**Hand-over after customer visit: foldable camera quadcopter drone**

The customer supplies toy drones to retail chains, which reopen his price every season. He wants 100,000 a year for first-time fliers. It is a cheap product, and cost decides between otherwise equal answers.

What he needs:

- Take-off mass under 250 g, the registration limit in his markets.
- Folded, it goes into a case pocket of 200 x 165 mm. Height is at most 100 mm, folded or open.
- 20 minutes of hover, drawing about 28 W from a 3.7 V pack. Full thrust at least 1.5 times the weight.
- The pack changes without tools and charges outside the aircraft from USB-C (5 V, 2 A) within two hours. Its case must be flame class V-0.
- The camera tilts by remote from level to straight down within 2.5 s. The picture goes to a phone; control stays on his 2.4 GHz remote.
- It holds its place indoors, hands off.
- Obstacle sensing to all four sides is an extra that the shop or user fits without tools.
- Lights must tell the nose from the tail at dusk and mark each motor.
- His existing blade guards slide on vertically at each rotor. They need a lug pointing away from the body: neck 2.4 mm wide, head 5.4 mm wide and 2.2 mm deep, 8.3 mm high, its outer face 14.4 mm from the rotor axis.
- It survives a flat drop of 0.5 m. His repair desk must be able to change a damaged corner with a screwdriver and no soldering.
- Dry weather only, 0 to 40 °C.

Processes and suppliers are open.

**Design reasoning**

## What 20 minutes and the case pocket ask

Hovering 20 minutes at 28 W takes 9.3 Wh. A 3.7 V, 3000 mAh cell holds 11.1 Wh and weighs 49 g. I set a mass budget of 208 g, but size thrust and power for the 235 g that the pieces are estimated to add up to.

Hover power falls as rotor diameter grows, while the pocket limits width. That conflict decides the layout.

| Choice | Alternative | Why it loses |
|---|---|---|
| Folding arms, 112 mm rotors | Fixed arms | Rigid rotors side by side in 165 mm are at most 82 mm each. Ideal power rises by 112/82 = 1.37, to about 38 W: 17 minutes to an empty cell. Hinged 112 mm rotors would fit, but reach 17 mm in over the body, which blocks about a tenth of each disc |
| All arms in one plane | Front pair folding above the rear pair | Pod, motor and hub cap take 30 mm (z 43 to 73). A second set on top reaches 104 mm |
| Hinged blades | Rigid rotors | Folded motors stand 42 mm apart, so 112 mm rotors clear each other and the pocket only within a narrow band of angles; a rigid blade also can't give way in a knock |
| Direct brushless motors | Geared brushed motors | At about 50% for the motor and 65% for the rotor, 11.4 W of ideal power takes 35 W |
| Pack through the tail | Belly hatch | A hole of 33 x 102 mm in the shell that carries the arms |

## Arms that meet nose to nose

The arms hinge on short stubs of the body, 49 mm from pivot to motor. Open, the motor diagonal is 278 mm. Each arm folds 125°, the front pair rearward and the rear pair forward. Folded, the guard lugs of each side still have 13 mm between them lengthwise.

With blades stowed, the aircraft is about 148 mm wide. It is 182 mm long with the camera level and 186 mm with it looking down. In between, at about 54°, the head's upper front edge makes it 190 mm.

## A hinge that must not fold in flight

A motor's reaction torque acts straight about the fold axis, up to 9.3 mN·m. Each rotor turns the way its arm folds, so this presses the open arm on its stop; drag and knocks are left for the detent. A friction hinge would depend on preload in plastic, which creeps. I use a sprung plunger in the arm and two V grooves in the stub's post.

Each groove lies 9° past its stop, so the nose rests on a 35° ramp and keeps pressing the arm on the stop. The torque is 8 N x tan 35° x 3.7 mm = 21 mN·m, 2.2 times the motor's peak, before friction.

For the hinge I allow 1.2 N of thrust per motor, a fifth above the estimated peak: 1.2 x 49 = 59 N·mm at the post. The arm's two bearings are about 7.3 mm apart, so each takes 8 N from lift; the detent spring brings the lower one to about 11 N. Their 0.2 mm play can become 1.3 mm at the motor. This spares reaming the moulded holes, but its effect on the hover is still open; if it disturbs it, the bores must be tighter.

## Rotors and current

At 235 g each rotor lifts 0.58 N. Ideal power over four 112 mm discs is 11.4 W, so 28 W needs 41% from cell to air, with lamps and electronics counted as losses.

The motors are 1504 outrunners of 5,200 rpm/V, which give 1.84 mN·m/A. At 5.4 A, less 0.3 A idle, that is about 9.3 mN·m. Estimated thrust at 3.7 V is 1 N each: 4 N against 2.31 N of weight, or 1.7.

Peak supply current is 4 x 5.4 + 1.2 = 22.8 A. The cell is good for 24 A (8 C) and the pack's blade contacts for 25 A. A freshly charged cell gives 4.2 V, though, and could push the motors past both ratings and overheat the pack, so the motor controllers cap each motor's winding current, and with it the supply, at 5.4 A. The cell has room for (24 - 1.2)/4 = 5.7 A each, so the cap's accuracy is to be tested.

## A camera between ground and chin

The head tilts on two trunnions between cheeks under the nose. A 2 g servo inside the head turns it against the right cheek, so no linkage is needed. A 12 g head with its centre as much as 12 mm off the axis takes 1.4 mN·m, and the flat cable an estimated 1.5. The servo gives 8 lasting and 20 peak. At 45°/s, 90° takes 2 s.

The lower front edge passes 5 mm above flat ground. Longer legs would clear grass, but would push the sensor turret past 100 mm.

## Pack, turret and lights

The pack slides on runners. A tongue in its floor catches the belly and yields to the thumb at an estimated 4 to 6 N. Bevels on the lid admit it only the right way up.

The obstacle turret has a keyed spigot with two barbs and a four-pin plug. Four infrared lamps and one receiver cover the four sides. A downward flow camera measures drift. A wide nose bar and a small tail lens are meant to tell the ends apart, and a ring marks each motor. One lamp board for both ends would save a part, but give both blue lamps. The tail therefore has its own version with red lamps, behind a clear lens.

## Wires through a folding hub

Three phase wires and a lamp pair run through each arm, past the post and into the stub. Folding takes up about 2.18 rad x 4 mm = 9 mm. A slack turn of 4.7 mm radius in the stub holds 30 mm. Each arm ends in a plug rated 6.5 A per way. The camera's flat cable leaves the head's back in a loose loop.

## Materials and processes at 100,000 a year

This volume pays for injection moulds, so screw bosses, bearings and latches are moulded in. Walls are mostly 1 to 1.3 mm, with 0.6 to 1° draft on most faces.

| Pieces | Material | Process and what it asks |
|---|---|---|
| Shells, panel, fascia, tunnel roof, button | ABS | Moulded; the lower shell needs slides for battery mouth and flank slots |
| Arms, covers, legs, cheeks, hub caps | ABS | Moulded; arms are open below and closed by covers |
| Camera housing and frame, turret housing and bezel | ABS | Moulded, the housings in halves; frame painted |
| Battery tub and lid | ABS V0 | Moulded, split a little below mid-height |
| Light bar, tail lens, rings, turret window | PC | Moulded |
| Camera lenses | Acrylic | Moulded |
| Blades | PA6, for toughness | Moulded, two hands |
| Plungers | Acetal, for sliding | Moulded |
| Detent springs | Stainless 304 | Coiled |
| Boards | FR4 | Etched and reflowed |

Motors, servo, cameras, cell, connectors and screws are bought.

## Building and mending it

1. Complete each arm with ring board, light ring, motor, wires, plunger, cover and leg.
2. Fit fascia, flow camera and video board to the lower shell, then the camera head, whose cable is locked while the board lies open.
3. Add tunnel roof and flight board, lower the arms onto their posts, and plug in.
4. Close the upper shell with eight screws, then fit blades, turret and pack.

A damaged corner is changed as a whole arm. That means opening the body, the price of hiding the wires.

## Check against the brief

| Target | Verdict |
|---|---|
| Under 250 g | 235 g by estimate, 27 g over my budget; this leaves 15 g for the blade guards, whose mass the customer has yet to give; if they are heavier, the aircraft must lose the difference; to be weighed |
| 200 x 165 mm folded | Met: 190 x 148 mm at worst, with the camera partway down |
| 100 mm high | Met: 97.8 mm, at the turret's receiver |
| 20 min at 28 W, 3.7 V | 23.8 min to empty on paper; power to be tested |
| Thrust 1.5 x weight | 1.7 by estimate; to be tested |
| Tool-free pack, USB-C, 2 h | Met on paper: 3.0 Ah at 2.1 A is 86 min, about 100 with the tail of the charge |
| V-0 case | Met if the ABS grade is rated V-0 at 1 mm, the wall's thickness; to be confirmed |
| Tilt within 2.5 s | Met: 2 s |
| Phone picture, 2.4 GHz control | Provided, with video at 5 GHz; range to be tested |
| Indoor hold, obstacle sensing | To be tested |
| Sensor fitted without tools | Met |
| Lights | Each motor is marked; the nose is blue and the tail red, as width alone (55 and 18 mm) might not tell them apart; this costs a second version of the lamp board; to be tested at dusk |
| Guard lug | Drawn as asked at the parting line (neck 2.4, head 5.4 x 2.2, 8.3 high, face at 14.4 mm), but draft takes 0.4 mm off neck and head at the foot. To be tried with his guards; if loose, the cover's 6° draft there must be cut |
| 0.5 m drop | To be tested, legs and posts first |
| Corner change | Met for arm, motor and leg, with the body opened. A broken pivot post is part of the lower shell, so that shell is supplied as a spare with its flow camera glued in. All else moves over without solder, but the swap takes longer: 8 screws of the upper shell and 14 inside (fascia 2, boards 6, cheeks 4, tunnel roof 2) make 22, with eight plugs and two flat cables |
| Dry use, 0 to 40 °C | Vents are open, so no rain; temperature to be tested |
| Low cost | Not costed |

Weak spots are the mass, the 5 mm under the camera, the hinge play and the thin margin in peak current.

design.py (build123d, millimetres) builds the pieces and their assembly, and ends with product, the parts list, where each made piece names the folder of its shop programs. Its other words: bodies: what moves as one, the first standing still; joins: how the copies of a body hold; joints: a tree, each at 0 in the pose drawn; after: joints that move first; holds_by: the pair that keeps a setting, or hand, or load; stops: copies that meet at the end of a range; followers: pushed along until they touch; springs: their two ends; cables: drawn only; order: each copy with the way it comes from, and how far; show: about six seconds of the product at work; comes_out: pulls right out; limbs: a latch, tab or flap that bends as part of its piece; yearly: how many are made in a year; spec: the ratings, loads, sizes and flows of such a product; drives: what moves each axis; tools: tool points with their payload; balances: it walks, flies, swims or balances. Part 1 of 3:

FILE: design.py
"""Nose toward -y, feet on z = 0."""

import math
from functools import cache

from build123d import *


# Mouldings
WALL, STOUT = 1, 1.2  # the shells' wall, and that of the small curved mouldings and of tall ribs
DRAFT = 1
PIN_DRAFT = 0.6  # ribs, bosses and bores
PLAY, FIT = 0.15, 0.2  # beside a moulding, and across a pivot or socket
LEAD_IN = 0.3

# Thread-forming screws: thread, length, pilot, clearance hole, room for the head, boss
SMALL, MEDIUM, LARGE = (1.4, 4, 1.1, 1.6, 3.2, 3.2), (1.7, 5, 1.3, 1.9, 3.7, 3.7), (2, 6, 1.6, 2.2, 4.4, 4.4)
LONG_SCREW, LEG_SCREW, PILOT_DEPTH = 10, 8, 4.7

# Fuselage
PART_Z, BELLY_Z, CHIN_Z = 53, 32, 45
CHIN_Y, FASCIA_Y = -60, -73
PLAN = [(0, -89), (14, -87.8), (22, -84.3), (28, -79), (30.7, -72), (31.8, -62), (32, -48), (30.5, -16), (27.4, 28), (25.2, 60), (23.4, 78), (22.2, 84), (18.6, 87.4), (10, 88.6), (0, 89)]
PLAN_NOSE, PLAN_TAIL = 5, 10  # the points at which nose, flank and tail meet
BILGE = [(PART_Z, 0), (48.5, 0.3), (44, 0.8), (40, 1.4), (36.5, 2.2), (33.8, 3.3), (BELLY_Z, 4.8)]  # height, and how far the flank has drawn in
BEAM, HALF_LENGTH = 28, 89
TUMBLEHOME, SHOULDER_R = 4, 1.6
ROOF_X = (0, 10, 18, 27, 36)
ROOF = [(-95, 62, 61.9, 61.7, 60.8, 58.5), (-78, 64.8, 64.7, 64.3, 62.8, 59.5), (-60, 66.6, 66.5, 66, 63.8, 59.6), (-40, 68.1, 68, 67.4, 64.4, 59.4), (-15, 68.6, 68.4, 67.6, 63.6, 57.5),
        (12, 67.5, 67.3, 66.4, 61.6, 54.5), (42, 64.9, 64.7, 63.8, 59.4, 52.5), (70, 61.6, 61.3, 60.2, 56, 50), (95, 58.2, 57.7, 56.2, 52.5, 47.5)]
PAD_RISE = 1.6
NOSE_PAD = [(7, -87.6), (14, -86.5), (13.4, -77.5)]
SCOOP = [(20, -72.5), (28.2, -69.5), (29.6, -47), (21, -47)]
RAIL, RAIL_RISE = [(12.4, 81.4), (17.4, 75.4), (17.4, -79), (18.8, -79), (18.8, 76), (13, 82.8)], 0.6
SIDE_VENTS, SIDE_VENT = [3.6 * k - 1.5 for k in range(9)], (1.8, 2.8)
FLANK_SLOT = (4, 1.6, 26, 39.5)  # length, height, y and z
SCOOP_VENTS, SCOOP_VENT = (21.8, 24.2, 26.6), (1.4, 3.4)
TAIL_LENS, TAIL_Y, TAIL_SEAT_Z, TAIL_TOP_Z, TAIL_SLOPE = (18, 5), 78, 57.6, 61.3, 7
TAIL_VENTS, TAIL_VENT, TAIL_VENT_Y = (-7.5, -4.5, -1.5, 1.5, 4.5, 7.5), (1.5, 2.6), 84.6
BELLY_VENT, BELLY_VENTS = (9, 1.5), [(x, y) for x in (-12, 12) for y in (-53, -49.5, -46, -30, -26.5, -23)]
LOCATORS = (-6, 31.5, 73)  # ribs that bridge the seam

# Top panel and power button
PANEL = [(12, -69.5), (16.5, -65), (16.5, 42), (12.5, 47)]
CROWN = [(-75, 68.4, 68.3, 67.8, 65, 60), (-50, 68.9, 68.8, 68.2, 65.2, 60), (-15, 68.9, 68.7, 67.9, 63.9, 57.8), (12, 67.7, 67.5, 66.6, 61.8, 54.7), (55, 63.6, 63.4, 62.5, 58.4, 52)]
FACET_Y, FACET_R, FACET_SLOPE, FACET_Z = -28, 30, 13, 68.9
GRILLE_Y, GRILLE_TOP, GRILLE_SLOTS, GRILLE_PITCH = -68, 67.5, 11, 2
PANEL_WINDOWS, GATE_PAD = [(-46, 3), (11, 33)], (7, 68.6, 3)
PANEL_SCREWS = [(-10, -52, 62.4), (10, -52, 62.4), (-9, 41, 59.2), (9, 41, 59.2)]
PLINTH, PLINTH_Y, PLINTH_Z = (29, 42, 12), -3, 70.2
BUTTON_Y, BUTTON_D, BUTTON_TOP, BUTTON_SEAT_Z = -34, 11, 69.7, 65.5
BUTTON_PLAY, BUTTON_TRAVEL, BUTTON_STEM = 0.35, 0.25, 2.4  # free play over the switch, and its longest travel (0.15 +/- 0.1)

# Nose
FASCIA_TOP = [(14.4, 58.9), (17, 61.5), (24, 61.1), (34, 58.9)]
FASCIA_KEEL = [(-67, 43.4), (-81, 46), (-96, 52.8), (-96, 68), (-67, 68)]
FIN, FIN_SIDE = [(19.5, 47), (21.3, 43.3), (22.9, 43.3), (26, 47)], [(-72, 43), (-77, 43.6), (-83, 47.4), (-72, 47.4)]  # under each corner, from the front and from the side
CORNER_VENT, CORNER_VENT_Z = (2.4, 1.6), 47.1
LIGHT_BAR = [(14, 52), (21, 51.8), (25.5, 53), (27.4, 55.4), (27.4, 58.4), (23.6, 59.5), (17.6, 59.9), (15, 57.3)]
BAR_PROUD, BAR_DEPTH, BAR_BACK = 0.5, 2.3, -76.5
EAR_X, EAR_Y, EAR_Z = 25.6, -67.5, 50.3
STRIP, STRIP_HOLES, STRIP_Y, STRIP_Z = (34, 5.4, 0.8), 13.8, -80.5, 54.7

# Stubs and arms; an arm's own x runs from its pivot to its motor
FRONT_PIVOT, REAR_PIVOT, SWEEP, FOLD = (60, -70), (56, 70), 35, 125
STUB_TIP, STUB_ROOT, STUB_LENGTH, STUB_Z, CAP_Z, CAP_CHAMFER = 10, 11.6, 49, 41, 57, 1.9
NOTCH_Z, HEEL = 43.4, 5
POST_D, POST_SHOULDER, POST_SPIGOT, POST_CORE = 7, 10, 0.8, 3.6
GROOVE_LEAD, GROOVE_RAMP = 9, 35  # each V groove lies past its stop, so that the plunger stays on its ramp and presses the arm on the stop
GROOVE_R, GROOVE_KNEE, GROOVE_Z, GROOVED_D = 1.1, 1, 47, 6.9
BULKHEAD, STUB_MOUTHS, WIRE_GATE, GATES_Y = 1.3, [(-65, -34), (33.5, 64)], (3, 48), (-57.6, 55)
ROOT_RIBS, ROOT_RIB_Z = [(19.6, -37.6), (17.2, 36.4)], 46.5
SHELL_SCREW, SHELL_SCREW_Z = (-24, -3), 48.5
# outline and top of each brace
STOP_BRACES = [([(-5.8, 5.7), (-5.8, 7.4), (-11, 10), (-14.4, 10)], PART_Z - 0.1), ([(-15.6, -10.3), (-21.8, -4.1), (-22.8, -5.1), (-17.6, -10.3)], SHELL_SCREW_Z + 0.7),
               ([(-6, 5.4), (-6, 10), (2, 10), (-1, 4)], NOTCH_Z - 0.1)]
ARM, ARM_BOTTOM, ARM_SPLIT, ARM_TOP, HUB_R, WRIST, ARM_CHAMFER = 49, 43.8, 46, 52.75, 7.6, 6.3, 1.5
BEAM_WALL, FLOOR_WALL = 1.3, 1.1  # the arm's beam, and the pod's floor
ARM_FACET = [(13, -5), (29, -4.6), (13, 5)]
POD_D, POD_BOTTOM, POD_TOP, POD_FLOOR, POD_R = 22, 43, 56.5, 55.6, 1.9
LUG, LUG_HEAD, LUG_NECK, LUG_Z = (3.4, 5.4), 2.2, 2.4, (44.2, 52.5)
COVER_SCREW, HEAD_SINK = (28, -1), 1.7
SLEEVE, SLEEVE_X, SLEEVE_Y = (1.9, 5.8), (28, 34), 4
WIRE_HOLE, WIRE_HOLE_AT = 3.6, (4.7, 120)
LEG_TOP, LEG_FOOT, LEG_CORNER, LEG_Z, LEG_EAR, LEG_WEB = (2.4, 9, 5.2), (5.4, 10.4, 4.1), 1.8, 45.7, 1.3, 8
LEG_RIBS = [(5, 6.6), (8.1, 4.9)]
RING_D, RING_TOP, RING_BOARD = 22.6, 59.5, (19.2, 13.1, 0.8)

# Detent
PLUNGER, PLUNGER_Z, SPRING_AT, SPRING_END = (3.6, 3.6), 49.3, 14, 23.5
NOSE_AT, NOSE_R, NOSE_TAPER, NOSE_RAMP = 3.7, 1, 35, (0.9, 1.2)  # the post's top pushes the plunger back by the ramp under its nose
KEEPER, KEEPER_X, KEEPER_SLOT, OVERTRAVEL = (3, 1.1, 2), 10.6, (5.6, 1.5, 2.5), 0.45  # a peg in a slot keeps the plunger in while the arm is off its post
SPRING_D, SPRING_WIRE, SPRING_COILS, SPRING_FREE = 3.4, 0.5, 7, 12.1  # 8 N as fitted

# Motors and rotors
MOTOR_Z, MOTOR_PCD, MOTOR_HOLES, MOTOR_POST = 58.9, 9, (60, 180, 300), 3.8  # outrunner base, 3 x M1.6
BELL_D, BELL_BOTTOM, BELL_TOP, BELL_WALL = 18.5, 59.7, 68.3, 0.5
STATOR_D, STATOR_Z, TEETH, POLES, SHAFT_D, TUBE_D = 15, (61.7, 65.7), 9, 12, 1.5, 5.2
BEARING, BEARING_Z = (4, 2), (58.9, 63.9)  # 681X, 1.5 x 4 x 2
BLADE_PIVOT, BOSS_D, BOSS_H, ROOT_D, ROOT_T, BLADE_LAND = 5.5, 3, 2.15, 7.4, 2, 0.5
# x, leading edge y and z, trailing edge y and z, thickness, camber
BLADE = [(2.4, 2.5, 1, -2.5, 1, 1.6, 0), (5, 2.8, 1.05, -2.8, 0.95, 1.55, 0), (9, 4.1, 2.8, -4.2, 0.6, 1.3, 0.2), (14, 5.7, 4.9, -6.4, 0.5, 1.1, 0.6), (21, 6.4, 5.5, -7.6, 0.8, 1, 0.8), (29, 5.7, 4.8, -7.3, 1.6, 0.9, 0.7),
         (38, 4.1, 4.3, -6.1, 2.3, 0.8, 0.5), (45.5, 2.2, 3.9, -4.9, 2.7, 0.75, 0.3), (50.5, -0.6, 3.5, -3.8, 3, 0.7, 0.1)]
BLADE_SWING, BLADE_STOWED = (-134.5, 114.5), 80  # until the blade meets the hub cap
HUB_CAP, HUB_DOME = (19, 8), (6.4, 1.9)
ROTOR_POSE, ROTOR_TUCK = 35, 5
VOLTS, MOTOR_AMPS, OTHER_AMPS = 3.7, 5.4, 1.2  # a motor's peak; lamps, servo, video and logic together
FLIGHT_AMPS = 4 * MOTOR_AMPS + OTHER_AMPS
ROTOR_RPM, ROTOR_RATED, ROTOR_PEAK = 14500, 0.0058, 0.0093  # 5200 rpm/V gives 1.84 mN m/A, after 0.3 A idle: 3.5 A lasting, 5.4 A peak

# Camera
TILT_Y, TILT_Z, TILT_RANGE = -80, 25.5, 90
FACE_Y, HEAD_BACK, HEAD_ROUND = -91.2, -68, (5, 7)
FACE = [(11.8, 8.3), (13.7, 10.2), (14.6, 23.8), (18.1, 34.9), (13.4, 40.7)]
UPPER_WINDOW = [(0.55, 29.3), (13.7, 24.7), (16.9, 34.7), (12.9, 39.6), (0.55, 39.6)]
LOWER_WINDOW = [(-12.6, 12.2), (12.6, 12.2), (13.4, 23.5), (0, 28.2), (-13.4, 23.5)]
POCKET, POCKET_SLOPE = 2.1, 28
HEAD_RIBS, HEAD_RIB, HEAD_RIBS_Y = [2 * k for k in range(-5, 6)], (1.1, 0.25), (-88, -75.5)
LENSES, LENS_D, LENS_H, LENS_SEAT = [(0, 19.7), (-8.6, 34.3), (8.6, 34.3)], 7.2, 1.7, 5
LENS_CLEAR, LENS_T = 4, 1
FRAME_PEGS, PEG_D = [(-8, 10.3), (8, 10.3)], 1.5
HEAD_HUB, HEAD_HUB_X, TRUNNION_D = 11, 18.4, 6
HEAD_SCREWS, HEAD_SLOT = [(-7.5, 27.5), (7.5, 16)], (13.2, 3.2, -1.5, 21)  # the slot passes the flat cable and the servo's plug
CAMERA, CAMERA_BARREL = (8, 3.4), (4.8, 0.5)
SERVO, SERVO_X, SERVO_RIBS = (15, 6.2, 13.5), 12.5, (6, 10.5)  # 2 g servo
SPLINE_D, SPLINE_ROOT, SPLINE_TEETH, SPLINE_X, SPLINE_PRESS = 3.9, 3.4, 15, (13, 16.5), 0.06  # micro servo spline, 15 teeth
CHEEK_X, STRUT_X, STRUT_WALL = (18.6, 26.4), 23.2, 1.7
CHEEK = [(-89, 17), (-69, 17), (-69, 33.4), (-89.6, 33.4)]
STRUT = [(-75, 24), (-67, 24), (-60.8, 33), (-60.8, CHIN_Z - 0.05), (-67.4, CHIN_Z - 0.05), (-68.4, 36), (-75, 31)]
CHEEK_EYE, CHEEK_SCREWS, CHEEK_SCREW_Y, CHEEK_FLANGE = (22.3, 29.8, 2.6), (9, 15.5), -64, (6.7, 2.3)
CHEEK_GUSSETS = [(2.35, 11), (-2.35, 7)]  # from the screws' line, and depth
NOSE_SLOT = (13.2, 4.4)
FLOW_Y = -27

# Obstacle turret
TURRET, TURRET_Z, TURRET_Y, TURRET_R = (30, 14.5), 86.9, (-22.7, 8.5), 4.4
NECK = [(7.6, -20), (10.6, -17), (10.6, 3), (7.6, 6)]
GRIP, GRIP_Y, GRIP_Z = (8, 1.2, 0.4), -11.5, (73.4, 75.4, 77.4)
SPIGOT_Y, SPIGOT_D, SPIGOT_FLAT, SPIGOT_Z, SOCKET_Z = -7, 12, 5.2, 61.6, 63.5
TONGUE, TONGUE_SLOT, TONGUE_CATCH, PLUG_Z = 3.4, 0.9, 0.35, 67.3
EYE_D, SIDE_EYE_Y, STUD_X, STUD_Y, STUD_D, STUD_H = 3.3, -3, 5, 1.4, 4.4, 2.6
TURRET_SEAM, TURRET_SEAM_Y = 0.25, 4.7
WELL, RECEIVER_SPACER = (4.2, 6), 3.8
BEZEL, BEZEL_RIM, BEZEL_T = (29.4, 13.9), 1.8, 1.3
TURRET_BOARD, TURRET_BOARD_Y, TURRET_BOARD_Z = (22, 24, 1), -7, 83.6
TURRET_SCREWS = [(-5.4, -15.2), (5.6, 1.4)]
EMITTER_LEAD, EMITTER_LENGTH = 1.4, 5.2
EMITTERS = [(0, -17.8, -90), (9.4, SIDE_EYE_Y, 0), (0, 2.9, 90), (-9.4, SIDE_EYE_Y, 180)]

# Battery
PACK_W, PACK_Y, PACK_Z, PACK_SPLIT, PACK_WALL, LID_WALL = 33, (-12, 90), (33.3, 49.5), 39.9, 1, 1.1
CELL, CELL_Y, CELL_TABS, TAB_LENGTH = (30, 62, 13), 10, (1, 11.6), 6  # with 1.1 above it to swell
PACK_BOARD, PACK_BOARD_X, PACK_BOARD_Y, PACK_BOARD_Z, CHARGE_BOARD_W = (17.6, 20, 1), 6.2, -0.8, 35.5, 11.8
PACK_PEGS, CHARGE_LEADS = [(12.8, -2), (-12.6, 6.6), (-5.6, 6.6)], [((-4.5, -0.4), (10.6, -3.9)), ((-4.5, -2.3), (-1.35, -8.6))]
USB_X, BLADES_X, BLADES_PITCH, BLADES_Z = -9.1, 6, 6, 38.1
LATCH, LATCH_Y, LATCH_ANGLE, LATCH_LIFT, LATCH_LIP = 20, (71.6, 88), 6.9, 2.1, 3.4  # lets go at 4 N on its lip
BARB_Y, BARB_W, BARB_H, BARB_PLAY = 81.3, 8, 1.1, 0.45
PACK_KEY, MOUTH_PLAY = 2.5, (0.35, 0.2)  # the lid's two bevels pass the corners of the mouth only the right way up; play beside and above
RECESS_Y, RECESS_Z = 78.5, 46.5  # finger room on both sides of the pack
PACK_GRIPS, PACK_GRIP, PACK_GRIP_Z = (81, 83, 85, 87), (1.1, 0.5), (34.6, 45.8)
RUNNER_X, PACK_STOP_X = 12, 14
TUNNEL_W, TUNNEL_Z, TUNNEL_Y = PACK_W + 0.6, PACK_Z[1] + 0.3, (-6.5, 83)
ROOF_SCREWS = [(-19.4, 66), (19.4, 66)]

# Boards
BOARD_Z, BOARD_T = 53.5, 1
FLIGHT = [(20, -57), (22.5, -54.5), (22.5, -35), (20, -32.5), (20, 14), (22.5, 16.5), (22.5, 35), (20, 37.5)]
FLIGHT_HOLES = [(-19.6, -39), (19.6, -39), (-19.6, 20), (19.6, 20)]
ARM_SOCKETS = [(10.4, -52.6, 0), (-10.4, -52.6, 0), (10.4, 33.1, 180), (-10.4, 33.1, 180)]  # x, y, turn; a mouth faces its own -y
SMALL_SOCKETS = {"nose": (-16.9, -23, -90), "link": (-16.9, -14, -90), "servo": (16.9, -23, 90), "tail": (16.9, 1, 90)}
BATTERY_CONNECTOR_Y, BAROMETER, SWITCH_H, ANTENNA_Y = -15, (-13, 0), 2.5, 35.5
ARM_WAYS, STRIP_PADS, RING_PAD = (-3, 1, 5, -5, -1), (-1.4, 1.4), 0.7  # where the wires end: three phases, then the lamp pair
SMALL_WAYS = (-1.5, -0.5, 0.5)  # ways 1 to 3 of a signal plug, at 1 mm: plus, minus, and the servo's pulse
VIDEO, VIDEO_Y, VIDEO_Z, VIDEO_HOLES = (34, 37, 0.8), -37.5, 41, [(-13.5, -38), (13.5, -38)]
VIDEO_SOCKET, CAMERA_SOCKET, FLOW_SOCKET = (-13.4, -27, -90), (0, -46.6, 0), (13, -27, 90)
RADIO, RADIO_Y, RADIO_JACK = (18, 21.2, 3.3), -30.2, (6, -22.6)  # the wireless module and its antenna's jack
TAIL_STRIP_Z = 53.4
ARM_CONNECTOR, SMALL_CONNECTOR, PLUG_GRIP = (16, 7.4, 2), (6, 4.4, 2.9), 1.8  # Pico-Lock 2.0 six-way and JST SH four-way
CAMERA_FFC, FLOW_FFC, FLEX_T = (16.1, 5.6, 2), (9.1, 5.6, 2), 0.12  # Hirose FH12, 24 and 10 ways at 0.5 mm
ARM_AHEAD, SMALL_AHEAD, FFC_AHEAD = 0.4, 0.5, 1.65  # from a footprint's origin to the middle of its socket

FLOOR_Z = BELLY_Z + WALL
LEG_LEAN = math.degrees(math.atan2(sum(LEG_FOOT[:2]) - sum(LEG_TOP[:2]), 2 * LEG_Z))
BOARD_TOP, POST_TOP = BOARD_Z + BOARD_T, PART_Z + POST_SPIGOT
# name, place of the pivot, direction, hand (1 folds clockwise, seen from above)
CORNERS = [("front right", FRONT_PIVOT, -SWEEP, -1), ("front left", (-FRONT_PIVOT[0], FRONT_PIVOT[1]), 180 + SWEEP, 1),
           ("rear right", REAR_PIVOT, SWEEP, 1), ("rear left", (-REAR_PIVOT[0], REAR_PIVOT[1]), 180 - SWEEP, -1)]
STUBS = [(Location((*pivot, 0), (0, 0, way)), hand) for _, pivot, way, hand in CORNERS]
CUT, KEEP = Mode.SUBTRACT, Mode.INTERSECT


# Outlines and drafted features

def tan(degrees):
    return math.tan(math.radians(degrees))


def polar(r, degrees, x=0):
    return (x + r * math.cos(math.radians(degrees)), r * math.sin(math.radians(degrees)))


def both(half):
    """A symmetric outline from its right half."""
    return [*half, *((-x, y) for x, y in reversed(half) if x)]


def flipped(points):
    return [(-x, y) for x, y in reversed(points)]


def outline(points, r=0, inset=0):
    """A polygon drawn in by inset, its corners rounded to r (one radius, or one for each corner)."""
    corners = [Vector(*p) for p in points]
    turn = math.copysign(1, sum(a.cross(b).Z for a, b in zip(corners, corners[1:] + corners[:1])))
    moved = []
    for a, b, c in zip(corners[-1:] + corners, corners, corners[1:] + corners[:1]):
        m, n = (Vector(0, 0, turn).cross(e).normalized() for e in (b - a, c - b))
        moved.append(b + (m + n) * (inset / (1 + m.dot(n))))
    face = Face(Wire.make_polygon(moved[::int(turn)]))
    for corner, radius in zip(moved, r if isinstance(r, tuple) else [r] * len(moved)):
        if radius:
            face = face.fillet_2d(max(radius - inset, 0.3), [face.vertices().sort_by_distance(corner)[0]])
    return face


def oblong(w, h, x=0, y=0, r=0, inset=0):
    return outline([(x - w / 2, y - h / 2), (x + w / 2, y - h / 2), (x + w / 2, y + h / 2), (x - w / 2, y + h / 2)], r, inset)


def stadium(w, h, y=0, inset=0):
    with BuildSketch() as sketch:
        with Locations((0, y)):
            SlotOverall(w - 2 * inset, h - 2 * inset)
    return sketch.face()


def keyed(d, flat, x=0, y=0):
    """A circle with a flat on its +y side."""
    with BuildSketch() as sketch:
        with Locations((x, y)):
            Circle(d / 2)
        with Locations((x, y + flat + d / 2)):
            Rectangle(2 * d, d, mode=CUT)
    return sketch.face()


def prism(face, start, end, draft=0, plane=Plane.XY):
    """The face extruded from one height to another, narrowing on its way by the draft."""
    face, way = plane.offset(start) * face, plane.z_dir * (end - start)
    face = face if face.normal_at().dot(way) > 0 else -face
    if not draft:
        return Solid.extrude(face, way)
    edges, up, lean = face.outer_wire().order_edges(), way.normalized(), way.length * tan(draft)
    points = [e @ u for e in edges for u in (0, 0.5)]
    turn = math.copysign(1, sum(a.cross(b).dot(up) for a, b in zip(points, points[1:] + points[:1])))
    inward = lambda edge, u: up.cross(edge % u) * turn
    corners = [b @ 0 + way + (m + n) * (lean / (1 + m.dot(n))) for a, b in zip(edges[-1:] + edges, edges) for m, n in [(inward(a, 1), inward(b, 0))]]
    top = [Edge.make_line(a, b) if e.geom_type == GeomType.LINE else Edge.make_three_point_arc(a, e @ 0.5 + way + inward(e, 0.5) * lean, b) for e, a, b in zip(edges, corners, corners[1:] + corners[:1])]
    return Solid.make_loft([Wire(edges), Wire(top)], True)


def prism_y(face, start, end, draft=0):
    return prism(face, -start, -end, draft, Plane.XZ)


def prism_x(face, start, end, draft=0):
    return prism(face, start, end, draft, Plane.YZ)


def block(x0, x1, y0, y1, z0, z1):
    return Solid.make_box(x1 - x0, y1 - y0, z1 - z0, Plane((x0, y0, z0)))


def pin(x, y, start, end, d, draft=PIN_DRAFT, plane=Plane.XY):
    """A round boss or core pin, d across where it starts."""
    base = Plane(plane.from_local_coords((x, y, start)), z_dir=plane.z_dir * (end - start))
    height = abs(end - start)
    return Solid.make_cone(d / 2, d / 2 - height * tan(draft), height, base) if draft else Solid.make_cylinder(d / 2, height, base)


def pin_y(x, z, start, end, d, draft=PIN_DRAFT):
    return pin(x, z, -start, -end, d, draft, Plane.XZ)


def pin_x(y, z, start, end, d, draft=PIN_DRAFT):
    return pin(y, z, start, end, d, draft, Plane.YZ)


def boss(x, y, root, tip, d, plane=Plane.XY):
    """A drafted boss, d across at its tip."""
    return pin(x, y, root, tip, d + 2 * abs(tip - root) * tan(PIN_DRAFT), plane=plane)


def bore(x, y, mouth, end, d, plane=Plane.XY):
    """A straight hole with a lead-in at its mouth."""
    way = math.copysign(1, end - mouth)
    return pin(x, y, mouth, end, d, 0, plane).fuse(pin(x, y, mouth - way * 0.05, mouth + way * (LEAD_IN + 0.1), d + 2 * LEAD_IN + 0.1, 45, plane)).solid()


def pilot(x, y, mouth, way, screw, depth=PILOT_DEPTH, plane=Plane.XY):
    return bore(x, y, mouth, mouth + way * depth, screw[2], plane)


def at(place, x, y, z=0):
    return tuple((place * Pos(x, y, z)).position)


def half_width(y):
    return next(a[0] + (b[0] - a[0]) * (y - a[1]) / (b[1] - a[1]) for a, b in zip(PLAN, PLAN[1:]) if a[1] <= y <= b[1])


# The fuselage's form; t is the depth under the skin

def plan(z, t=0, tuck=0):
    """The fuselage's outline at a height: nose, flank, tail, flank."""
    ring = [Vector(x * (1 - tuck / BEAM), y * (1 - tuck / HALF_LENGTH), z) for x, y in both(PLAN)]
    count = len(ring)
    steps = [math.dist(a, b) for a, b in zip(both(PLAN), both(PLAN)[1:] + PLAN[:1])]
    ways = [((ring[k] - ring[k - 1]).normalized() * steps[k] + (ring[(k + 1) % count] - ring[k]).normalized() * steps[k - 1]).normalized() for k in range(count)]
    ring = [p + Vector(0, 0, 1).cross(way) * t for p, way in zip(ring, ways)]
    edges = []
    for first, last in ((-PLAN_NOSE, PLAN_NOSE), (PLAN_NOSE, PLAN_TAIL), (PLAN_TAIL, count - PLAN_TAIL), (count - PLAN_TAIL, count - PLAN_NOSE)):
        run = [sum(steps[j % count] for j in range(first, k)) for k in range(first, last + 1)]
        edges.append(Edge.make_spline([ring[k % count] for k in range(first, last + 1)], [ways[first], ways[last]], parameters=run, scale=False))
    return Wire(edges)


def vault(rows, t=0):
    """All that lies under a lofted roof."""
    sections = []
    with BuildPart() as part:
        for y, *heights in rows:
            points = list(zip(ROOF_X, heights))
            slopes = [0, *((b[1] - a[1]) / (b[0] - a[0]) for a, b in zip(points, points[2:] + points[-1:]))]
            half = [(x, z - t * math.hypot(1, slope)) for (x, z), slope in zip(points, slopes)]
            line = [Vector(x, y, z) for x, z in flipped(half[1:]) + half]
            feet = [Vector(p.X, y, STUB_Z) for p in (line[-1], line[0])]
            top = Edge.make_spline(line, parameters=[p.X - line[0].X for p in line])
            sections.append(Face(Wire([top, Edge.make_line(line[-1], feet[0]), Edge.make_line(*feet), Edge.make_line(feet[1], line[0])])))
        loft(sections)
    return part.solid()


@cache
def roof(t=0):
    return vault(ROOF, t)


def stub(t=0):
    """The plan of a stub, round about its pivot."""
    lean = math.degrees(math.atan2(STUB_ROOT - STUB_TIP, STUB_LENGTH))
    tip, root = polar(STUB_TIP - t, 90 - lean), (t - STUB_LENGTH, STUB_ROOT - t)
    with BuildSketch() as sketch:
        with BuildLine():
            Polyline(tip, root, (root[0], -root[1]), (tip[0], -tip[1]))
            ThreePointArc((tip[0], -tip[1]), (STUB_TIP - t, 0), tip)
        make_face()
    return sketch.face()


def stub_half(t, depth, edge):
    """A stub's cap (depth above the seam) or tub (below it), with its edge bevelled."""
    way, high, edge = math.copysign(1, depth), abs(depth) - t, edge - 0.6 * t
    levels = [(-t, -t * tan(2)), (high - edge, (high - edge) * tan(2)), (high, high * tan(2) + edge)]
    with BuildPart() as part:
        loft([Pos(Z=PART_Z + way * z) * stub(t + inset) for z, inset in levels], ruled=True)
    return part.solid()


@cache
def upper_form(t=0):
    top = ROOF[4][1] + 4
    flank = Solid.make_loft([plan(PART_Z - t, t - t * tan(TUMBLEHOME)), plan(top, t + (top - PART_Z) * tan(TUMBLEHOME))], True)
    with BuildPart() as form:
        add(flank)
        add(roof(t), mode=KEEP)
        if not t:
            fillet([e for e in form.edges() if e.bounding_box().min.Z > PART_Z + 1], SHOULDER_R)
        add([prism(outline(points, 0, t), 61, top, 3) & roof(t - PAD_RISE) for points in (SCOOP, flipped(SCOOP), both(NOSE_PAD))])
        if not t:
            add(prism(outline(both(RAIL)), 58, top) & roof(-RAIL_RISE))
        add(prism(outline(both(PANEL), 0, -PLAY - t), 55, top) - roof(t + WALL + 0.1), mode=CUT)
        add([place * stub_half(t, CAP_Z - PART_Z, CAP_CHAMFER) for place, _ in STUBS])
    return form.solid()


@cache
def lower_form(t=0):
    rows = []
    for k, (z, tuck) in enumerate(BILGE):
        a, b = BILGE[max(k - 1, 0)], BILGE[min(k + 1, len(BILGE) - 1)]
        lean = math.atan2(b[1] - a[1], a[0] - b[0])
        rows.append(plan(z + t * (1 if k in (0, len(BILGE) - 1) else math.sin(lean)), t * (0.45 if z == BELLY_Z else math.cos(lean)), tuck))
    chin = [(CHIN_Y + t, CHIN_Z + t), (-100, CHIN_Z + t), (-100, 25), (CHIN_Y + t + (CHIN_Z + t - 25) * tan(4), 25)]
    with BuildPart() as form:
        loft([Face(row) for row in rows])
        add(prism_x(outline(chin), -40, 40), mode=CUT)
        add([place * stub_half(t, STUB_Z - PART_Z, 1.2) for place, _ in STUBS])
    return form.solid()


def fascia_opening(gap=0):
    """The fascia's outline, seen from the front."""
    return outline(both([(36, 40), (36, FASCIA_TOP[-1][1] - 0.4), *FASCIA_TOP[::-1]]), inset=-gap)


def brow_notch():
    return prism_y(fascia_opening(PLAY), FASCIA_Y + 0.5, -100) & prism(oblong(80, 40, 0, FASCIA_Y - 20 + PLAY + 0.2), 40, 70, DRAFT)


def lower_notches():
    """The mouths in which the arms swing, and the open front."""
    flank = [Pos(x, -HUB_R + (HUB_R - WRIST) * x / (ARM - 7) - 0.12) for x in (0, 26)]
    near, far = (tuple((Rot(Z=-FOLD) * p).position)[:2] for p in flank)
    mouth = [(-HEEL - 0.14, 14), (-HEEL - 0.14, 5), near, far, (far[0], -22), (14, -22), (14, 14)]
    cuts = [place * prism(outline([(x, y * hand) for x, y in mouth]), PART_Z + 1, NOTCH_Z, PIN_DRAFT) for place, hand in STUBS]
    return cuts, prism(oblong(70, 30, 0, FASCIA_Y - 15 + 0.3), PART_Z + 1, 40, DRAFT)


def tail_window():
    """The battery's mouth with its two keying corners, and the finger recess on each side."""
    x, z, reach = PACK_W / 2 + MOUTH_PLAY[0], PACK_Z[1] + MOUTH_PLAY[1], 17
    half = [(BEAM, FLOOR_Z + 0.03), (BEAM, RECESS_Z), (x, RECESS_Z), (x, z - PACK_KEY - FIT), (x - PACK_KEY - FIT, z)]
    return prism_y(outline(both(half), inset=-reach * tan(PIN_DRAFT)), LATCH_Y[1] + reach, RECESS_Y, PIN_DRAFT)


def flank_slots():
    reach = 60
    return [prism_x(oblong(*FLANK_SLOT, 0.6, -reach * tan(PIN_DRAFT)), side * (BEAM - 3.5 + reach), side * (BEAM - 3.5), PIN_DRAFT) for side in (1, -1)]


def side_vents():
    return [prism(oblong(5, SIDE_VENT[0], side * half_width(y), y), PART_Z + 1, PART_Z - SIDE_VENT[1], 2) for side in (1, -1) for y in SIDE_VENTS]


def shell_screws():
    return [at(place, SHELL_SCREW[0], SHELL_SCREW[1] * hand)[:2] for place, hand in STUBS]


def pivots():
    return [pivot for _, pivot, _, _ in CORNERS]


def cheek_screws():
    return [(side * x, CHEEK_SCREW_Y) for side in (1, -1) for x in CHEEK_SCREWS]


def grooved_d(z):
    return GROOVED_D - 2 * (z - GROOVE_Z) * tan(PIN_DRAFT)


def pivot_post(hand):
    """A stub's post on its shoulder, with a groove for the open arm and one for the folded."""
    slant = GROOVE_RAMP - GROOVE_LEAD
    apex = (polar(NOSE_AT, GROOVE_RAMP)[0] - NOSE_R) / polar(1, slant)[0]
    vee = outline([(apex, 0), polar(POST_D / 2, slant - 90, apex), (POST_D, 0), polar(POST_D / 2, 90 - slant, apex)], (GROOVE_R, 0, 0, 0))
    with BuildSketch() as cam:
        Circle(GROOVED_D / 2)
        add([Rot(Z=angle * hand) * vee for angle in (GROOVE_LEAD, -FOLD - GROOVE_LEAD)], mode=CUT)
        fillet([v for v in cam.vertices() if math.hypot(v.X, v.Y) > GROOVED_D / 2 - 0.01], GROOVE_KNEE)
    with BuildPart() as post:
        add(prism(cam.face(), GROOVE_Z, POST_TOP, PIN_DRAFT))
        add(pin(0, 0, POST_TOP, GROOVE_Z, grooved_d(POST_TOP) - 2 * LEAD_IN, -45), mode=KEEP)
        add(pin(0, 0, ARM_BOTTOM - 0.1, GROOVE_Z, POST_D))
        add(boss(0, 0, STUB_Z + WALL / 2, ARM_BOTTOM - 0.05, POST_SHOULDER))
        add(pilot(0, 0, POST_TOP, -1, LARGE, 5.8), mode=CUT)
    return post.solid()


def bulkheads(root, edge):
    """Ribs that carry the flank on across each stub's root."""
    return [prism(outline([(side * (half_width(y) + dx), y) for y, dx in ((front, 0.05), (back, 0.05), (back, 0.05 - BULKHEAD), (front, 0.05 - BULKHEAD))]), root, edge, 0.5)
            for side in (1, -1) for front, back in STUB_MOUTHS]


def make_upper_shell():
    with BuildPart() as shell:
        add(upper_form())
        add(upper_form(WALL), mode=CUT)
        # bosses for the shell screws, cups over the pivots and under the panel, the tail lens's seat, the sprue's pad
        add([boss(x, y, CAP_Z - WALL / 2, SHELL_SCREW_Z, MEDIUM[5]) for x, y in shell_screws()])
        add([boss(x, y, CAP_Z - WALL / 2, PART_Z, POST_D + 2 * STOUT) for x, y in pivots()])
        add([rib & upper_form(WALL / 2) for rib in bulkheads(CAP_Z + 7, PART_Z)])
        add([boss(x, y, 70, z - WALL, MEDIUM[5] + 2.3) & roof(1.5 * WALL) for x, y, z in PANEL_SCREWS])
        add(prism(oblong(TAIL_LENS[0] + 2.6, TAIL_LENS[1] + 2.6, 0, TAIL_Y, 2), 62, TAIL_SEAT_Z, DRAFT) & roof(WALL / 2))
        add(boss(0, GATE_PAD[0], GATE_PAD[1] - 2.2, *GATE_PAD[1:]))
        add(brow_notch(), mode=CUT)
        add([pilot(x, y, SHELL_SCREW_Z, 1, MEDIUM, 6.8) for x, y in shell_screws()], mode=CUT)
        add([bore(x, y, CAP_Z, POST_TOP + WALL, LARGE[4]) for x, y in pivots()], mode=CUT)
        add([pin(x, y, PART_Z - 0.1, POST_TOP, POST_D, 2) for x, y in pivots()], mode=CUT)
        add([pin(x, y, PART_Z - 1, CAP_Z, LARGE[3], 0) for x, y in pivots()], mode=CUT)
        add([boss(x, y, 70, z, MEDIUM[5] + 0.3) for x, y, z in PANEL_SCREWS], mode=CUT)
        add([pin(x, y, z - 2, z + 1, MEDIUM[3], 0) for x, y, z in PANEL_SCREWS], mode=CUT)
        # openings: under the panel and its grille, the tail lens, the vents
        with BuildSketch(Plane.XY.offset(TAIL_SEAT_Z - 1)):
            for front, back in PANEL_WINDOWS:
                with Locations((0, (front + back) / 2)):
                    RectangleRounded(2 * PANEL[1][0] - 5, back - front, 3)
            with Locations((0, GRILLE_Y + 2)):
                RectangleRounded(GRILLE_SLOTS * GRILLE_PITCH - 1, 4, 1)
            with Locations((0, TAIL_Y)):
                RectangleRounded(TAIL_LENS[0] + 2 * PLAY, TAIL_LENS[1] + 2 * PLAY, 1 + PLAY)
            with Locations([(x, TAIL_VENT_Y) for x in TAIL_VENTS]):
                Rectangle(*TAIL_VENT)
            with Locations([(side * x, SCOOP[0][1] + 0.8 + (x - SCOOP[0][0]) * 0.37) for side in (1, -1) for x in SCOOP_VENTS]):
                Rectangle(*SCOOP_VENT)
        extrude(amount=16, mode=CUT)
    return shell.part


def make_lower_shell():
    mouths, front = lower_notches()
    inner = lower_form(WALL / 2)
    tunnel_x = TUNNEL_W / 2 + WALL / 2
    with BuildPart() as shell:
        add(lower_form())
        add(lower_form(WALL), mode=CUT)
        # the return of each stub's wall, which the arm's heel meets
        add([place * prism(oblong(1.7, 3.9, -HEEL - 0.65, 7.6 * hand), STUB_Z + 0.7, PART_Z, PIN_DRAFT) & inner for place, hand in STUBS])
        # braces behind the arm's two stops, and a pad from the open stop to the post
        add([place * prism(outline([(x, y * hand) for x, y in brace]), STUB_Z + 0.7, top, PIN_DRAFT) & inner for place, hand in STUBS for brace, top in STOP_BRACES])
        add([*mouths, front], mode=CUT)
        # pivot posts, cored out from below
        add([place * pivot_post(hand) for place, hand in STUBS])
        add([pin(x, y, STUB_Z - 1, ARM_SPLIT - WALL, POST_CORE) for x, y in pivots()], mode=CUT)
        # bulkheads, each with a gate for the arm's wires
        notch = lambda y: outline([(y - WIRE_GATE[0] / 2, WIRE_GATE[1]), (y + WIRE_GATE[0] / 2, WIRE_GATE[1]), (y + WIRE_GATE[0], PART_Z + 1), (y - WIRE_GATE[0], PART_Z + 1)], (1.7, 1.7, 0, 0))
        gates = [prism_x(notch(y), side * 20, side * 40) for side in (1, -1) for y in GATES_Y]
        add([(rib - gate) & inner for rib, gate in zip(bulkheads(STUB_Z + WALL / 2, PART_Z - 0.1), gates)])
        # screw wells in the stubs
        add([boss(x, y, STUB_Z + WALL / 2, SHELL_SCREW_Z + 0.8, MEDIUM[4] + 2 * WALL) for x, y in shell_screws()])
        add([boss(x, y, STUB_Z - 1, SHELL_SCREW_Z - WALL, MEDIUM[4]) for x, y in shell_screws()], mode=CUT)
        add([bore(x, y, SHELL_SCREW_Z + 0.8, SHELL_SCREW_Z, MEDIUM[5] + 0.2) for x, y in shell_screws()], mode=CUT)
        add([pin(x, y, SHELL_SCREW_Z - 2, SHELL_SCREW_Z + 0.5, MEDIUM[3], 0) for x, y in shell_screws()], mode=CUT)
        # battery rails, seam locators, the flow camera's seat and the video board's rests
        ribs = [prism(oblong(WALL + 0.1, 70, side * tunnel_x, TUNNEL_Y[0] + 35), BELLY_Z + WALL / 2, FLOOR_Z + 5, PIN_DRAFT) for side in (1, -1)]
        ribs += [prism(oblong(5, WALL + 0.1, side * (half_width(y) - 1.2), y), BELLY_Z, PART_Z - 0.2, 0.5) for side in (1, -1) for y in LOCATORS]
        ribs += [boss(x, y, BELLY_Z, z, MEDIUM[5]) for (x, y), z in zip(FLIGHT_HOLES + ROOF_SCREWS, (BOARD_Z, BOARD_Z, *[TUNNEL_Z] * 4)) if z == TUNNEL_Z]
        ribs += [prism(oblong(24, STOUT + 0.1, side * (CHEEK_SCREWS[0] + 13), CHEEK_SCREW_Y), CHIN_Z + WALL / 2, CHIN_Z + PILOT_DEPTH, 0.5) for side in (1, -1)]
        ribs += [prism(oblong(16, BULKHEAD, side * (x + 8), y), BELLY_Z, ROOT_RIB_Z, 0.5) & prism(Face(plan(0, WALL / 2)), BELLY_Z, PART_Z) for side in (1, -1) for x, y in ROOT_RIBS]
        # the walls of the finger recesses
        ribs += [prism(oblong(12, 16, side * (TUNNEL_W / 2 + 6), RECESS_Y - STOUT + 8), BELLY_Z, RECESS_Z + WALL, PIN_DRAFT) for side in (1, -1)]
        add([rib & inner for rib in ribs])
        # the pack slides on runners up to two stops; two more ribs back its connector
        add([prism(oblong(STOUT, 82, side * RUNNER_X, RECESS_Y - FIT - 41), FLOOR_Z - 0.3, PACK_Z[0] - 0.05, 10) for side in (1, -1)])
        add([prism(oblong(STOUT + 0.1, 6, side * PACK_STOP_X, PACK_Y[0] - 2.93), FLOOR_Z - 0.3, PACK_BOARD_Z + 0.8, PIN_DRAFT) for side in (1, -1)])
        add([prism(oblong(STOUT + 0.1, 3, BLADES_X + side * 4, BATTERY_CONNECTOR_Y - 4.6), FLOOR_Z - 0.3, BLADES_Z + 1, PIN_DRAFT) for side in (1, -1)])
        add([prism(oblong(1.9, WALL - 0.2, side * (half_width(y) - 2.35), y), PART_Z - 0.4, PART_Z + 1.5, 2) for side in (1, -1) for y in LOCATORS])
        add(prism(oblong(CAMERA[0] + 2.4, CAMERA[0] + 2.4, 0, FLOW_Y), FLOOR_Z - 0.3, FLOOR_Z + 2.4, DRAFT))
        add(prism(oblong(CAMERA[0] + 0.3, CAMERA[0] + 0.3, 0, FLOW_Y), FLOOR_Z + 3, FLOOR_Z, DRAFT), mode=CUT)
        add([boss(0, y, FLOOR_Z - 0.3, VIDEO_Z, 2) for y in (CAMERA_SOCKET[1] - FFC_AHEAD, VIDEO_Y)])
        # bosses for the boards, the fascia and the cheeks
        tops = [(x, y, BOARD_Z) for x, y in FLIGHT_HOLES[:2]] + [(x, y, VIDEO_Z) for x, y in VIDEO_HOLES]
        add([boss(x, y, FLOOR_Z - 0.3, z, MEDIUM[5]) for x, y, z in tops])
        add([boss(side * EAR_X, EAR_Y, CHIN_Z + WALL / 2, EAR_Z, MEDIUM[5]) for side in (1, -1)])
        add([boss(x, y, CHIN_Z + WALL / 2, CHIN_Z + PILOT_DEPTH + 1, MEDIUM[5]) for x, y in cheek_screws()])
        tops += [(x, y, TUNNEL_Z) for x, y in FLIGHT_HOLES[2:] + ROOF_SCREWS] + [(side * EAR_X, EAR_Y, EAR_Z) for side in (1, -1)]
        add([pilot(x, y, z, -1, MEDIUM, 4.4 if z == EAR_Z else 6) for x, y, z in tops], mode=CUT)
        add([pilot(x, y, CHIN_Z, 1, MEDIUM) for x, y in cheek_screws()], mode=CUT)
        # openings: the battery's mouth and latch window, flow lens, vents, camera cables
        add([tail_window(), *side_vents(), *flank_slots()], mode=CUT)
        with BuildSketch(Plane.XY.offset(BELLY_Z - 1)):
            with Locations((0, BARB_Y + BARB_PLAY - 2)):
                Rectangle(BARB_W + 1, 4)
            with Locations((0, FLOW_Y)):
                Circle(CAMERA_BARREL[0] / 2 + 0.2)
            with Locations(BELLY_VENTS):
                SlotOverall(*BELLY_VENT)
        extrude(amount=WALL + 1.05, mode=CUT)
        with BuildSketch(Plane.XY.offset(CHIN_Z - 0.5)):
            with Locations((0, CHEEK_SCREW_Y)):
                RectangleRounded(*NOSE_SLOT, 1.5)
        extrude(amount=WALL + 1, mode=CUT)
    return shell.part


def panel_form(t=0):
    """All that lies deeper than t under the top panel, with the turret's plinth."""
    with BuildPart() as form:
        add(roof(t))
        add(prism(oblong(*PLINTH[:2], 0, PLINTH_Y, PLINTH[2], t), 65.5, PLINTH_Z - t, 18))
    return form.solid()


def make_top_panel():
    reach = 20
    with BuildPart() as panel:
        add(prism(outline(both(PANEL)), 58, 72))
        add(vault(CROWN), mode=KEEP)
        # the bright facet at the front, and the grille ahead of it
        facet = pin(0, FACET_Y, FACET_Z - reach * tan(FACET_SLOPE), FACET_Z + 0.5, 2 * (FACET_R + reach), 90 - FACET_SLOPE)
        add(block(-20, 20, -75, FACET_Y - 6, FACET_Z - reach * tan(FACET_SLOPE) + 0.1, 73) - facet, mode=CUT)
        add(prism(oblong(GRILLE_SLOTS * GRILLE_PITCH + 1.4, 2.8, 0, GRILLE_Y + 0.1), 64, GRILLE_TOP, 4))
        add(prism(oblong(*PLINTH[:2], 0, PLINTH_Y, PLINTH[2]), 65.5, PLINTH_Z, 18))
        add(panel_form(WALL), mode=CUT)
        with BuildSketch(Plane.XY.offset(62)):
            with Locations((0, GRILLE_Y - 0.3)), GridLocations(GRILLE_PITCH, 0, GRILLE_SLOTS, 1):
                Rectangle(GRILLE_PITCH / 2, 4.4)
        extrude(amount=8, mode=CUT)
        # sleeves for turret and button, screw bosses
        add(pin(0, SPIGOT_Y, PLINTH_Z - WALL / 2, SOCKET_Z, SPIGOT_D + 2 * STOUT, 1.5))
        add(boss(0, BUTTON_Y, 68, BUTTON_SEAT_Z + BUTTON_PLAY, BUTTON_D + 2.4))
        add([boss(x, y, 70, z, MEDIUM[5]) & roof(WALL / 2) for x, y, z in PANEL_SCREWS])
        add(prism(keyed(SPIGOT_D, SPIGOT_FLAT, 0, SPIGOT_Y), PLINTH_Z + 0.1, SPIGOT_Z, PIN_DRAFT), mode=CUT)
        add(pin(0, SPIGOT_Y, PLINTH_Z + 0.1, PLINTH_Z - LEAD_IN - 0.1, SPIGOT_D + 2 * LEAD_IN + 0.2, 45), mode=CUT)
        add(bore(0, BUTTON_Y, BUTTON_SEAT_Z + BUTTON_PLAY, 72, BUTTON_D + 0.4), mode=CUT)
        add([pilot(x, y, z, 1, MEDIUM, 4.5) for x, y, z in PANEL_SCREWS], mode=CUT)
    return panel.part


def make_power_button():
    with BuildPart() as button:
        add(pin(0, 0, BUTTON_SEAT_Z, BUTTON_TOP, BUTTON_D))
        fillet(button.edges().sort_by(Axis.Z)[-1], 0.6)
        add(pin(0, 0, BUTTON_SEAT_Z - WALL, BUTTON_SEAT_Z, BUTTON_D + 2.2, 0))
        add(pin(0, 0, BUTTON_SEAT_Z - 2, BUTTON_TOP - WALL - 0.2, BUTTON_D - 2 * WALL + 0.1), mode=CUT)
        add(pin(0, 0, BUTTON_TOP, BUTTON_TOP - 0.25, BUTTON_D - 2.6, 50), mode=CUT)
        add(boss(0, 0, BUTTON_TOP - WALL, BOARD_TOP + SWITCH_H, BUTTON_STEM))
    return button.part


def make_tail_lens():
    slope = [(y, TAIL_TOP_Z - y * tan(TAIL_SLOPE)) for y in (5, -5)]
    with BuildPart() as lens:
        add(prism(oblong(*TAIL_LENS, r=1), TAIL_SEAT_Z, TAIL_TOP_Z + 1, DRAFT))
        add(prism_x(outline([(-5, 55), (5, 55), *slope]), -12, 12), mode=KEEP)
        add(prism(oblong(TAIL_LENS[0] + 2.4, TAIL_LENS[1] + 2.4, r=2), TAIL_SEAT_Z - WALL, TAIL_SEAT_Z))
        add(prism(oblong(*TAIL_LENS, r=1.5, inset=1.2), TAIL_SEAT_Z - 2, TAIL_TOP_Z - 1.4, DRAFT), mode=CUT)
    return lens.part


@cache
def nose(t=0):
    return prism(Face(plan(0, t)), 40, 66)


@cache
def fascia_form(t=0):
    back = FASCIA_Y - PLAY + t
    with BuildPart() as form:
        add(prism_y(fascia_opening(-t), back, -92, PIN_DRAFT))
        add(nose(t), mode=KEEP)
        add(prism_x(outline(FASCIA_KEEL, inset=t), -40, 40), mode=KEEP)
    return form.solid()


def light_bar_outline(inset=0):
    return outline(both(LIGHT_BAR), 0.8, inset)


def corner_vents():
    return [prism_y(oblong(6, CORNER_VENT[1], side * half_width(FASCIA_Y), CORNER_VENT_Z), FASCIA_Y + 1, FASCIA_Y - CORNER_VENT[0], 2) for side in (1, -1)]


def make_nose_fascia():
    with BuildPart() as fascia:
        add(fascia_form())
        add([prism_y(outline(points), FASCIA_Y - PLAY, FIN_SIDE[2][0], DRAFT) & prism_x(outline(FIN_SIDE), -BEAM, BEAM) & nose(WALL / 4) for points in (FIN, flipped(FIN))])
        add([fascia_form(WALL), *corner_vents()], mode=CUT)
        ears = [prism_y(oblong(4.6, 1.4, side * EAR_X, EAR_Z + 0.55), -86, EAR_Y + 2.5, 0.5) for side in (1, -1)]
        add([ear & nose(WALL / 2) for ear in ears])
        add(prism_y(light_bar_outline(-PLAY), -76, -95), mode=CUT)
        add([pin(side * EAR_X, EAR_Y, EAR_Z - 1, EAR_Z + 2, MEDIUM[3], 0) for side in (1, -1)], mode=CUT)
    return fascia.part


def make_light_bar():
    with BuildPart() as bar:
        add(prism_y(light_bar_outline(), BAR_BACK, -92, PIN_DRAFT) & nose(-BAR_PROUD))
        add(prism_y(oblong(2 * LIGHT_BAR[1][0] - 4, 2.4, 0, LIGHT_BAR[0][1]), BAR_BACK, -92, PIN_DRAFT) & nose(WALL + 0.02))
        add(prism_y(oblong(2 * LIGHT_BAR[3][0] + 1.8, 2.3, 0, LIGHT_BAR[3][1] + 1.25), BAR_BACK, -92, PIN_DRAFT) & nose(WALL + 0.02))
        add(nose(BAR_DEPTH), mode=CUT)
        add([pin_y(side * STRIP_HOLES, STRIP_Z, -87, STRIP_Y, SMALL[5] + 0.3, 1.3) for side in (1, -1)])
        add([pilot(side * STRIP_HOLES, STRIP_Z, -STRIP_Y, 1, SMALL, 4, Plane.XZ) for side in (1, -1)], mode=CUT)
    return bar.part


def make_tunnel_roof():
    top = TUNNEL_Z + WALL
    with BuildPart() as plate:
        with BuildSketch(Plane.XY.offset(TUNNEL_Z)):
            with Locations((0, sum(TUNNEL_Y) / 2)):
                RectangleRounded(TUNNEL_W + 2, TUNNEL_Y[1] - TUNNEL_Y[0], 3)
            for x, y in FLIGHT_HOLES[3:] + ROOF_SCREWS[1:]:
                with Locations((0, y)):
                    SlotCenterToCenter(2 * x, 4.6)
            with Locations((0, 7), (0, 32), (0, 56)):
                RectangleRounded(24, 18, 4, mode=CUT)
        extrude(amount=WALL)
        # skirts that guide the pack, spacers under the flight board, bosses for the tail strip
        add([prism(oblong(1, length, side * (TUNNEL_W / 2 + 0.5), y), TUNNEL_Z, TUNNEL_Z - 2.5, DRAFT) for side in (1, -1) for y, length in ((6, 18), (43, 36), (73, 7))])
        add([boss(x, y, top, BOARD_Z, 4.1) for x, y in FLIGHT_HOLES[2:]])
        add([boss(side * STRIP_HOLES, TAIL_Y, top, TAIL_STRIP_Z, SMALL[5]) for side in (1, -1)])
        add([pin(x, y, TUNNEL_Z - 0.5, BOARD_Z + 1, MEDIUM[3], 0) for x, y in FLIGHT_HOLES[2:] + ROOF_SCREWS], mode=CUT)
        add([pilot(side * STRIP_HOLES, TAIL_Y, TAIL_STRIP_Z, -1, SMALL, 4) for side in (1, -1)], mode=CUT)
    return plate.part


# Arms; the piece drawn folds clockwise, and its mirror image the other way

def arm_plan(t=0):
    """Hub, heel and beam."""
    r, heel, end = HUB_R - t, t - HEEL, ARM - 7
    with BuildSketch() as sketch:
        with BuildLine():
            corner = (heel, math.sqrt(r * r - heel * heel))
            Polyline((0, -r), (end, t - WRIST), (end, WRIST - t), (heel, r + 0.2), corner)
            ThreePointArc(corner, (-r, 0), (0, -r))
        make_face()
    return sketch.face()


def lug_plan():
    """A barrel on a neck, onto which a blade guard slides."""
    end = ARM + POD_D / 2 + LUG[0]
    half = [(LUG_NECK / 2, end - LUG[0] - 1.5), (LUG_NECK / 2, end - LUG_HEAD), (LUG[1] / 2, end - LUG_HEAD), (LUG[1] / 2, end)]
    return outline([(x, y) for y, x in both(half)], (0, 0, 1, 1, 1, 1, 0, 0))

@cache
def arm_form(t=0):
    bevels, beam = [], t * BEAM_WALL / WALL
    for x in (-12, ARM):
        half = HUB_R - (HUB_R - WRIST) * x / (ARM - 7) - ARM_CHAMFER - 0.41 * beam
        bevels.append(Plane.YZ.offset(x) * outline(both([(half + 10, ARM_TOP - 1.18 * beam - 10), (half, ARM_TOP - 1.18 * beam)])))
    with BuildPart() as form:
        loft(bevels, ruled=True)
        add(prism(arm_plan(beam), ARM_SPLIT - t, ARM_TOP + 1, DRAFT), mode=KEEP)
        add(pin(ARM, 0, ARM_SPLIT - t, POD_TOP if not t else POD_FLOOR - t * FLOOR_WALL / WALL, POD_D - 2 * t, DRAFT))
        if not t:
            add(prism(lug_plan(), ARM_SPLIT, LUG_Z[1], DRAFT))
    return form.solid()


@cache
def cover_form(t=0):
    with BuildPart() as form:
        add(pin(ARM, 0, ARM_SPLIT + t, POD_BOTTOM + t, POD_D - 2 * t, 2))
        fillet(form.edges().sort_by(Axis.Z)[0], POD_R - t)
        add(prism(arm_plan(t), ARM_SPLIT + t, ARM_BOTTOM + t, 6))
        if not t:
            add(prism(lug_plan(), ARM_SPLIT, LUG_Z[0], 6))
    return form.solid()


def hub_window():
    """The wires enter the hub here, at any angle of the arm."""
    return prism(outline([(-2.6, 5.3), (-10, 5.3), (-10, -10), (1.5, -10), (1.5, -4), (-2.6, 0)]), ARM_SPLIT - 1, ARM_TOP - 2.3, DRAFT)


def motor_holes():
    return [polar(MOTOR_PCD / 2, angle, ARM) for angle in MOTOR_HOLES]


def leg_section(inner, outer, half, inset=0):
    c = LEG_CORNER * half / LEG_TOP[2]
    return outline([(inner, 0.7 * c - half), (inner + 0.7 * c, -half), (outer - c, -half), (outer, c - half), (outer, half - c), (outer - c, half), (inner + 0.7 * c, half), (inner, half - 0.7 * c)], 0, inset)


def leg_at(z, inset=0):
    return Pos(Z=z) * leg_section(*(a + (b - a) * z / LEG_Z for a, b in zip(LEG_FOOT, LEG_TOP)), inset)


def make_arm_cw():
    ceiling, channel = ARM_TOP - WALL / 2, (PLUNGER[0] + FIT) / 2
    seat = ARM_BOTTOM + HEAD_SINK + WALL
    with BuildPart() as arm:
        add(arm_form())
        add(arm_form(WALL), mode=CUT)
        add(hub_window(), mode=CUT)
        add(prism(outline(ARM_FACET), ARM_TOP + 0.1, ARM_TOP - 0.35, 40), mode=CUT)
        # the plunger's channel, with its keeper and with the spring's seat at its end
        add(prism(oblong(*KEEPER[:2], KEEPER_X), ceiling, PLUNGER_Z + PLUNGER[1] / 2 - KEEPER[2], PIN_DRAFT))
        add([prism(oblong(SPRING_END - 3.6, 1, SPRING_END / 2 + 2.8, side * (channel + 0.5)), ceiling, PLUNGER_Z - PLUNGER[1] / 2, PIN_DRAFT) for side in (1, -1)])
        add(prism(oblong(1, 2 * channel + 1, SPRING_END + 0.48, 0), ceiling, PLUNGER_Z - PLUNGER[1] / 2 + 0.1, PIN_DRAFT))
        # bosses for the cover, and the ribs that take the landing load from the leg
        add([boss(*COVER_SCREW, ceiling, seat, MEDIUM[5]), boss(ARM, 0, POD_FLOOR - WALL / 2, LEG_Z + LEG_EAR, MEDIUM[5])])
        add([prism(oblong(1, 4.6, ARM + x, side * y), POD_FLOOR - WALL / 2, LEG_Z + LEG_EAR, 0.5) & arm_form(WALL / 2) for side in (1, -1) for x, y in LEG_RIBS])
        add([pilot(*COVER_SCREW, seat, 1, MEDIUM), pilot(ARM, 0, LEG_Z + LEG_EAR, 1, MEDIUM, 1), pin(ARM, 0, LEG_Z + LEG_EAR, LEG_Z + LEG_EAR + 6.2, MEDIUM[2] + 0.1, DRAFT)], mode=CUT)
        # the ring board's recess and the motor's three posts
        add(boss(ARM, 0, POD_TOP + 1, POD_FLOOR, RING_BOARD[0] + 0.3), mode=CUT)
        add([pin(x, y, POD_FLOOR, MOTOR_Z, MOTOR_POST) for x, y in motor_holes()])
        add([pin(x, y, MOTOR_Z + 0.1, POD_FLOOR - FLOOR_WALL - 0.01, 1.95, DRAFT) for x, y in motor_holes()], mode=CUT)
        add(pin(*polar(*WIRE_HOLE_AT, ARM), POD_FLOOR - FLOOR_WALL - 0.01, POD_FLOOR + 0.01, WIRE_HOLE, 0), mode=CUT)
        add(bore(0, 0, ARM_TOP - 1.18 * BEAM_WALL, ARM_TOP + 1, grooved_d(ARM_TOP - 1) + FIT), mode=CUT)
    return arm.part


def make_arm_ccw():
    with BuildPart() as arm:
        add(make_arm_cw().mirror(Plane.XZ))
    return arm.part


def cover_wells():
    return [(*COVER_SCREW, ARM_BOTTOM), (ARM, 0, POD_BOTTOM)]


def make_arm_cover_cw():
    with BuildPart() as cover:
        add(cover_form())
        add(cover_form(STOUT), mode=CUT)
        # the lower bearing, the plunger's floor and the leg's collar
        add(boss(0, 0, ARM_BOTTOM + WALL / 2, ARM_SPLIT - 0.4, POST_D + FIT + 2.1))
        add(prism(oblong(SPRING_END - 5.5, STOUT, SPRING_END / 2 + 2.2, 0), ARM_BOTTOM + WALL / 2, PLUNGER_Z - PLUNGER[1] / 2 - 0.1, DRAFT))
        add(Pos(ARM, 0) * prism(leg_section(*LEG_TOP, -1.2), POD_BOTTOM + WALL / 2, LEG_Z) & cover_form(WALL / 2))
        add([boss(x, y, z + WALL / 2, z + HEAD_SINK + WALL, MEDIUM[4] + 2) for x, y, z in cover_wells()])
        add([pin(x, y, z - 1, z + HEAD_SINK, MEDIUM[4], 0) for x, y, z in cover_wells()], mode=CUT)
        add([pin(x, y, z, z + 4, MEDIUM[3], 0) for x, y, z in cover_wells()], mode=CUT)
        add(Pos(ARM, 0) * prism(leg_section(*LEG_TOP, -0.08), POD_BOTTOM - 1, LEG_Z + 0.01), mode=CUT)
        add(bore(0, 0, ARM_BOTTOM, ARM_SPLIT + 1, POST_D + FIT), mode=CUT)
    return cover.part


def make_arm_cover_ccw():
    with BuildPart() as cover:
        add(make_arm_cover_cw().mirror(Plane.XZ))
    return cover.part
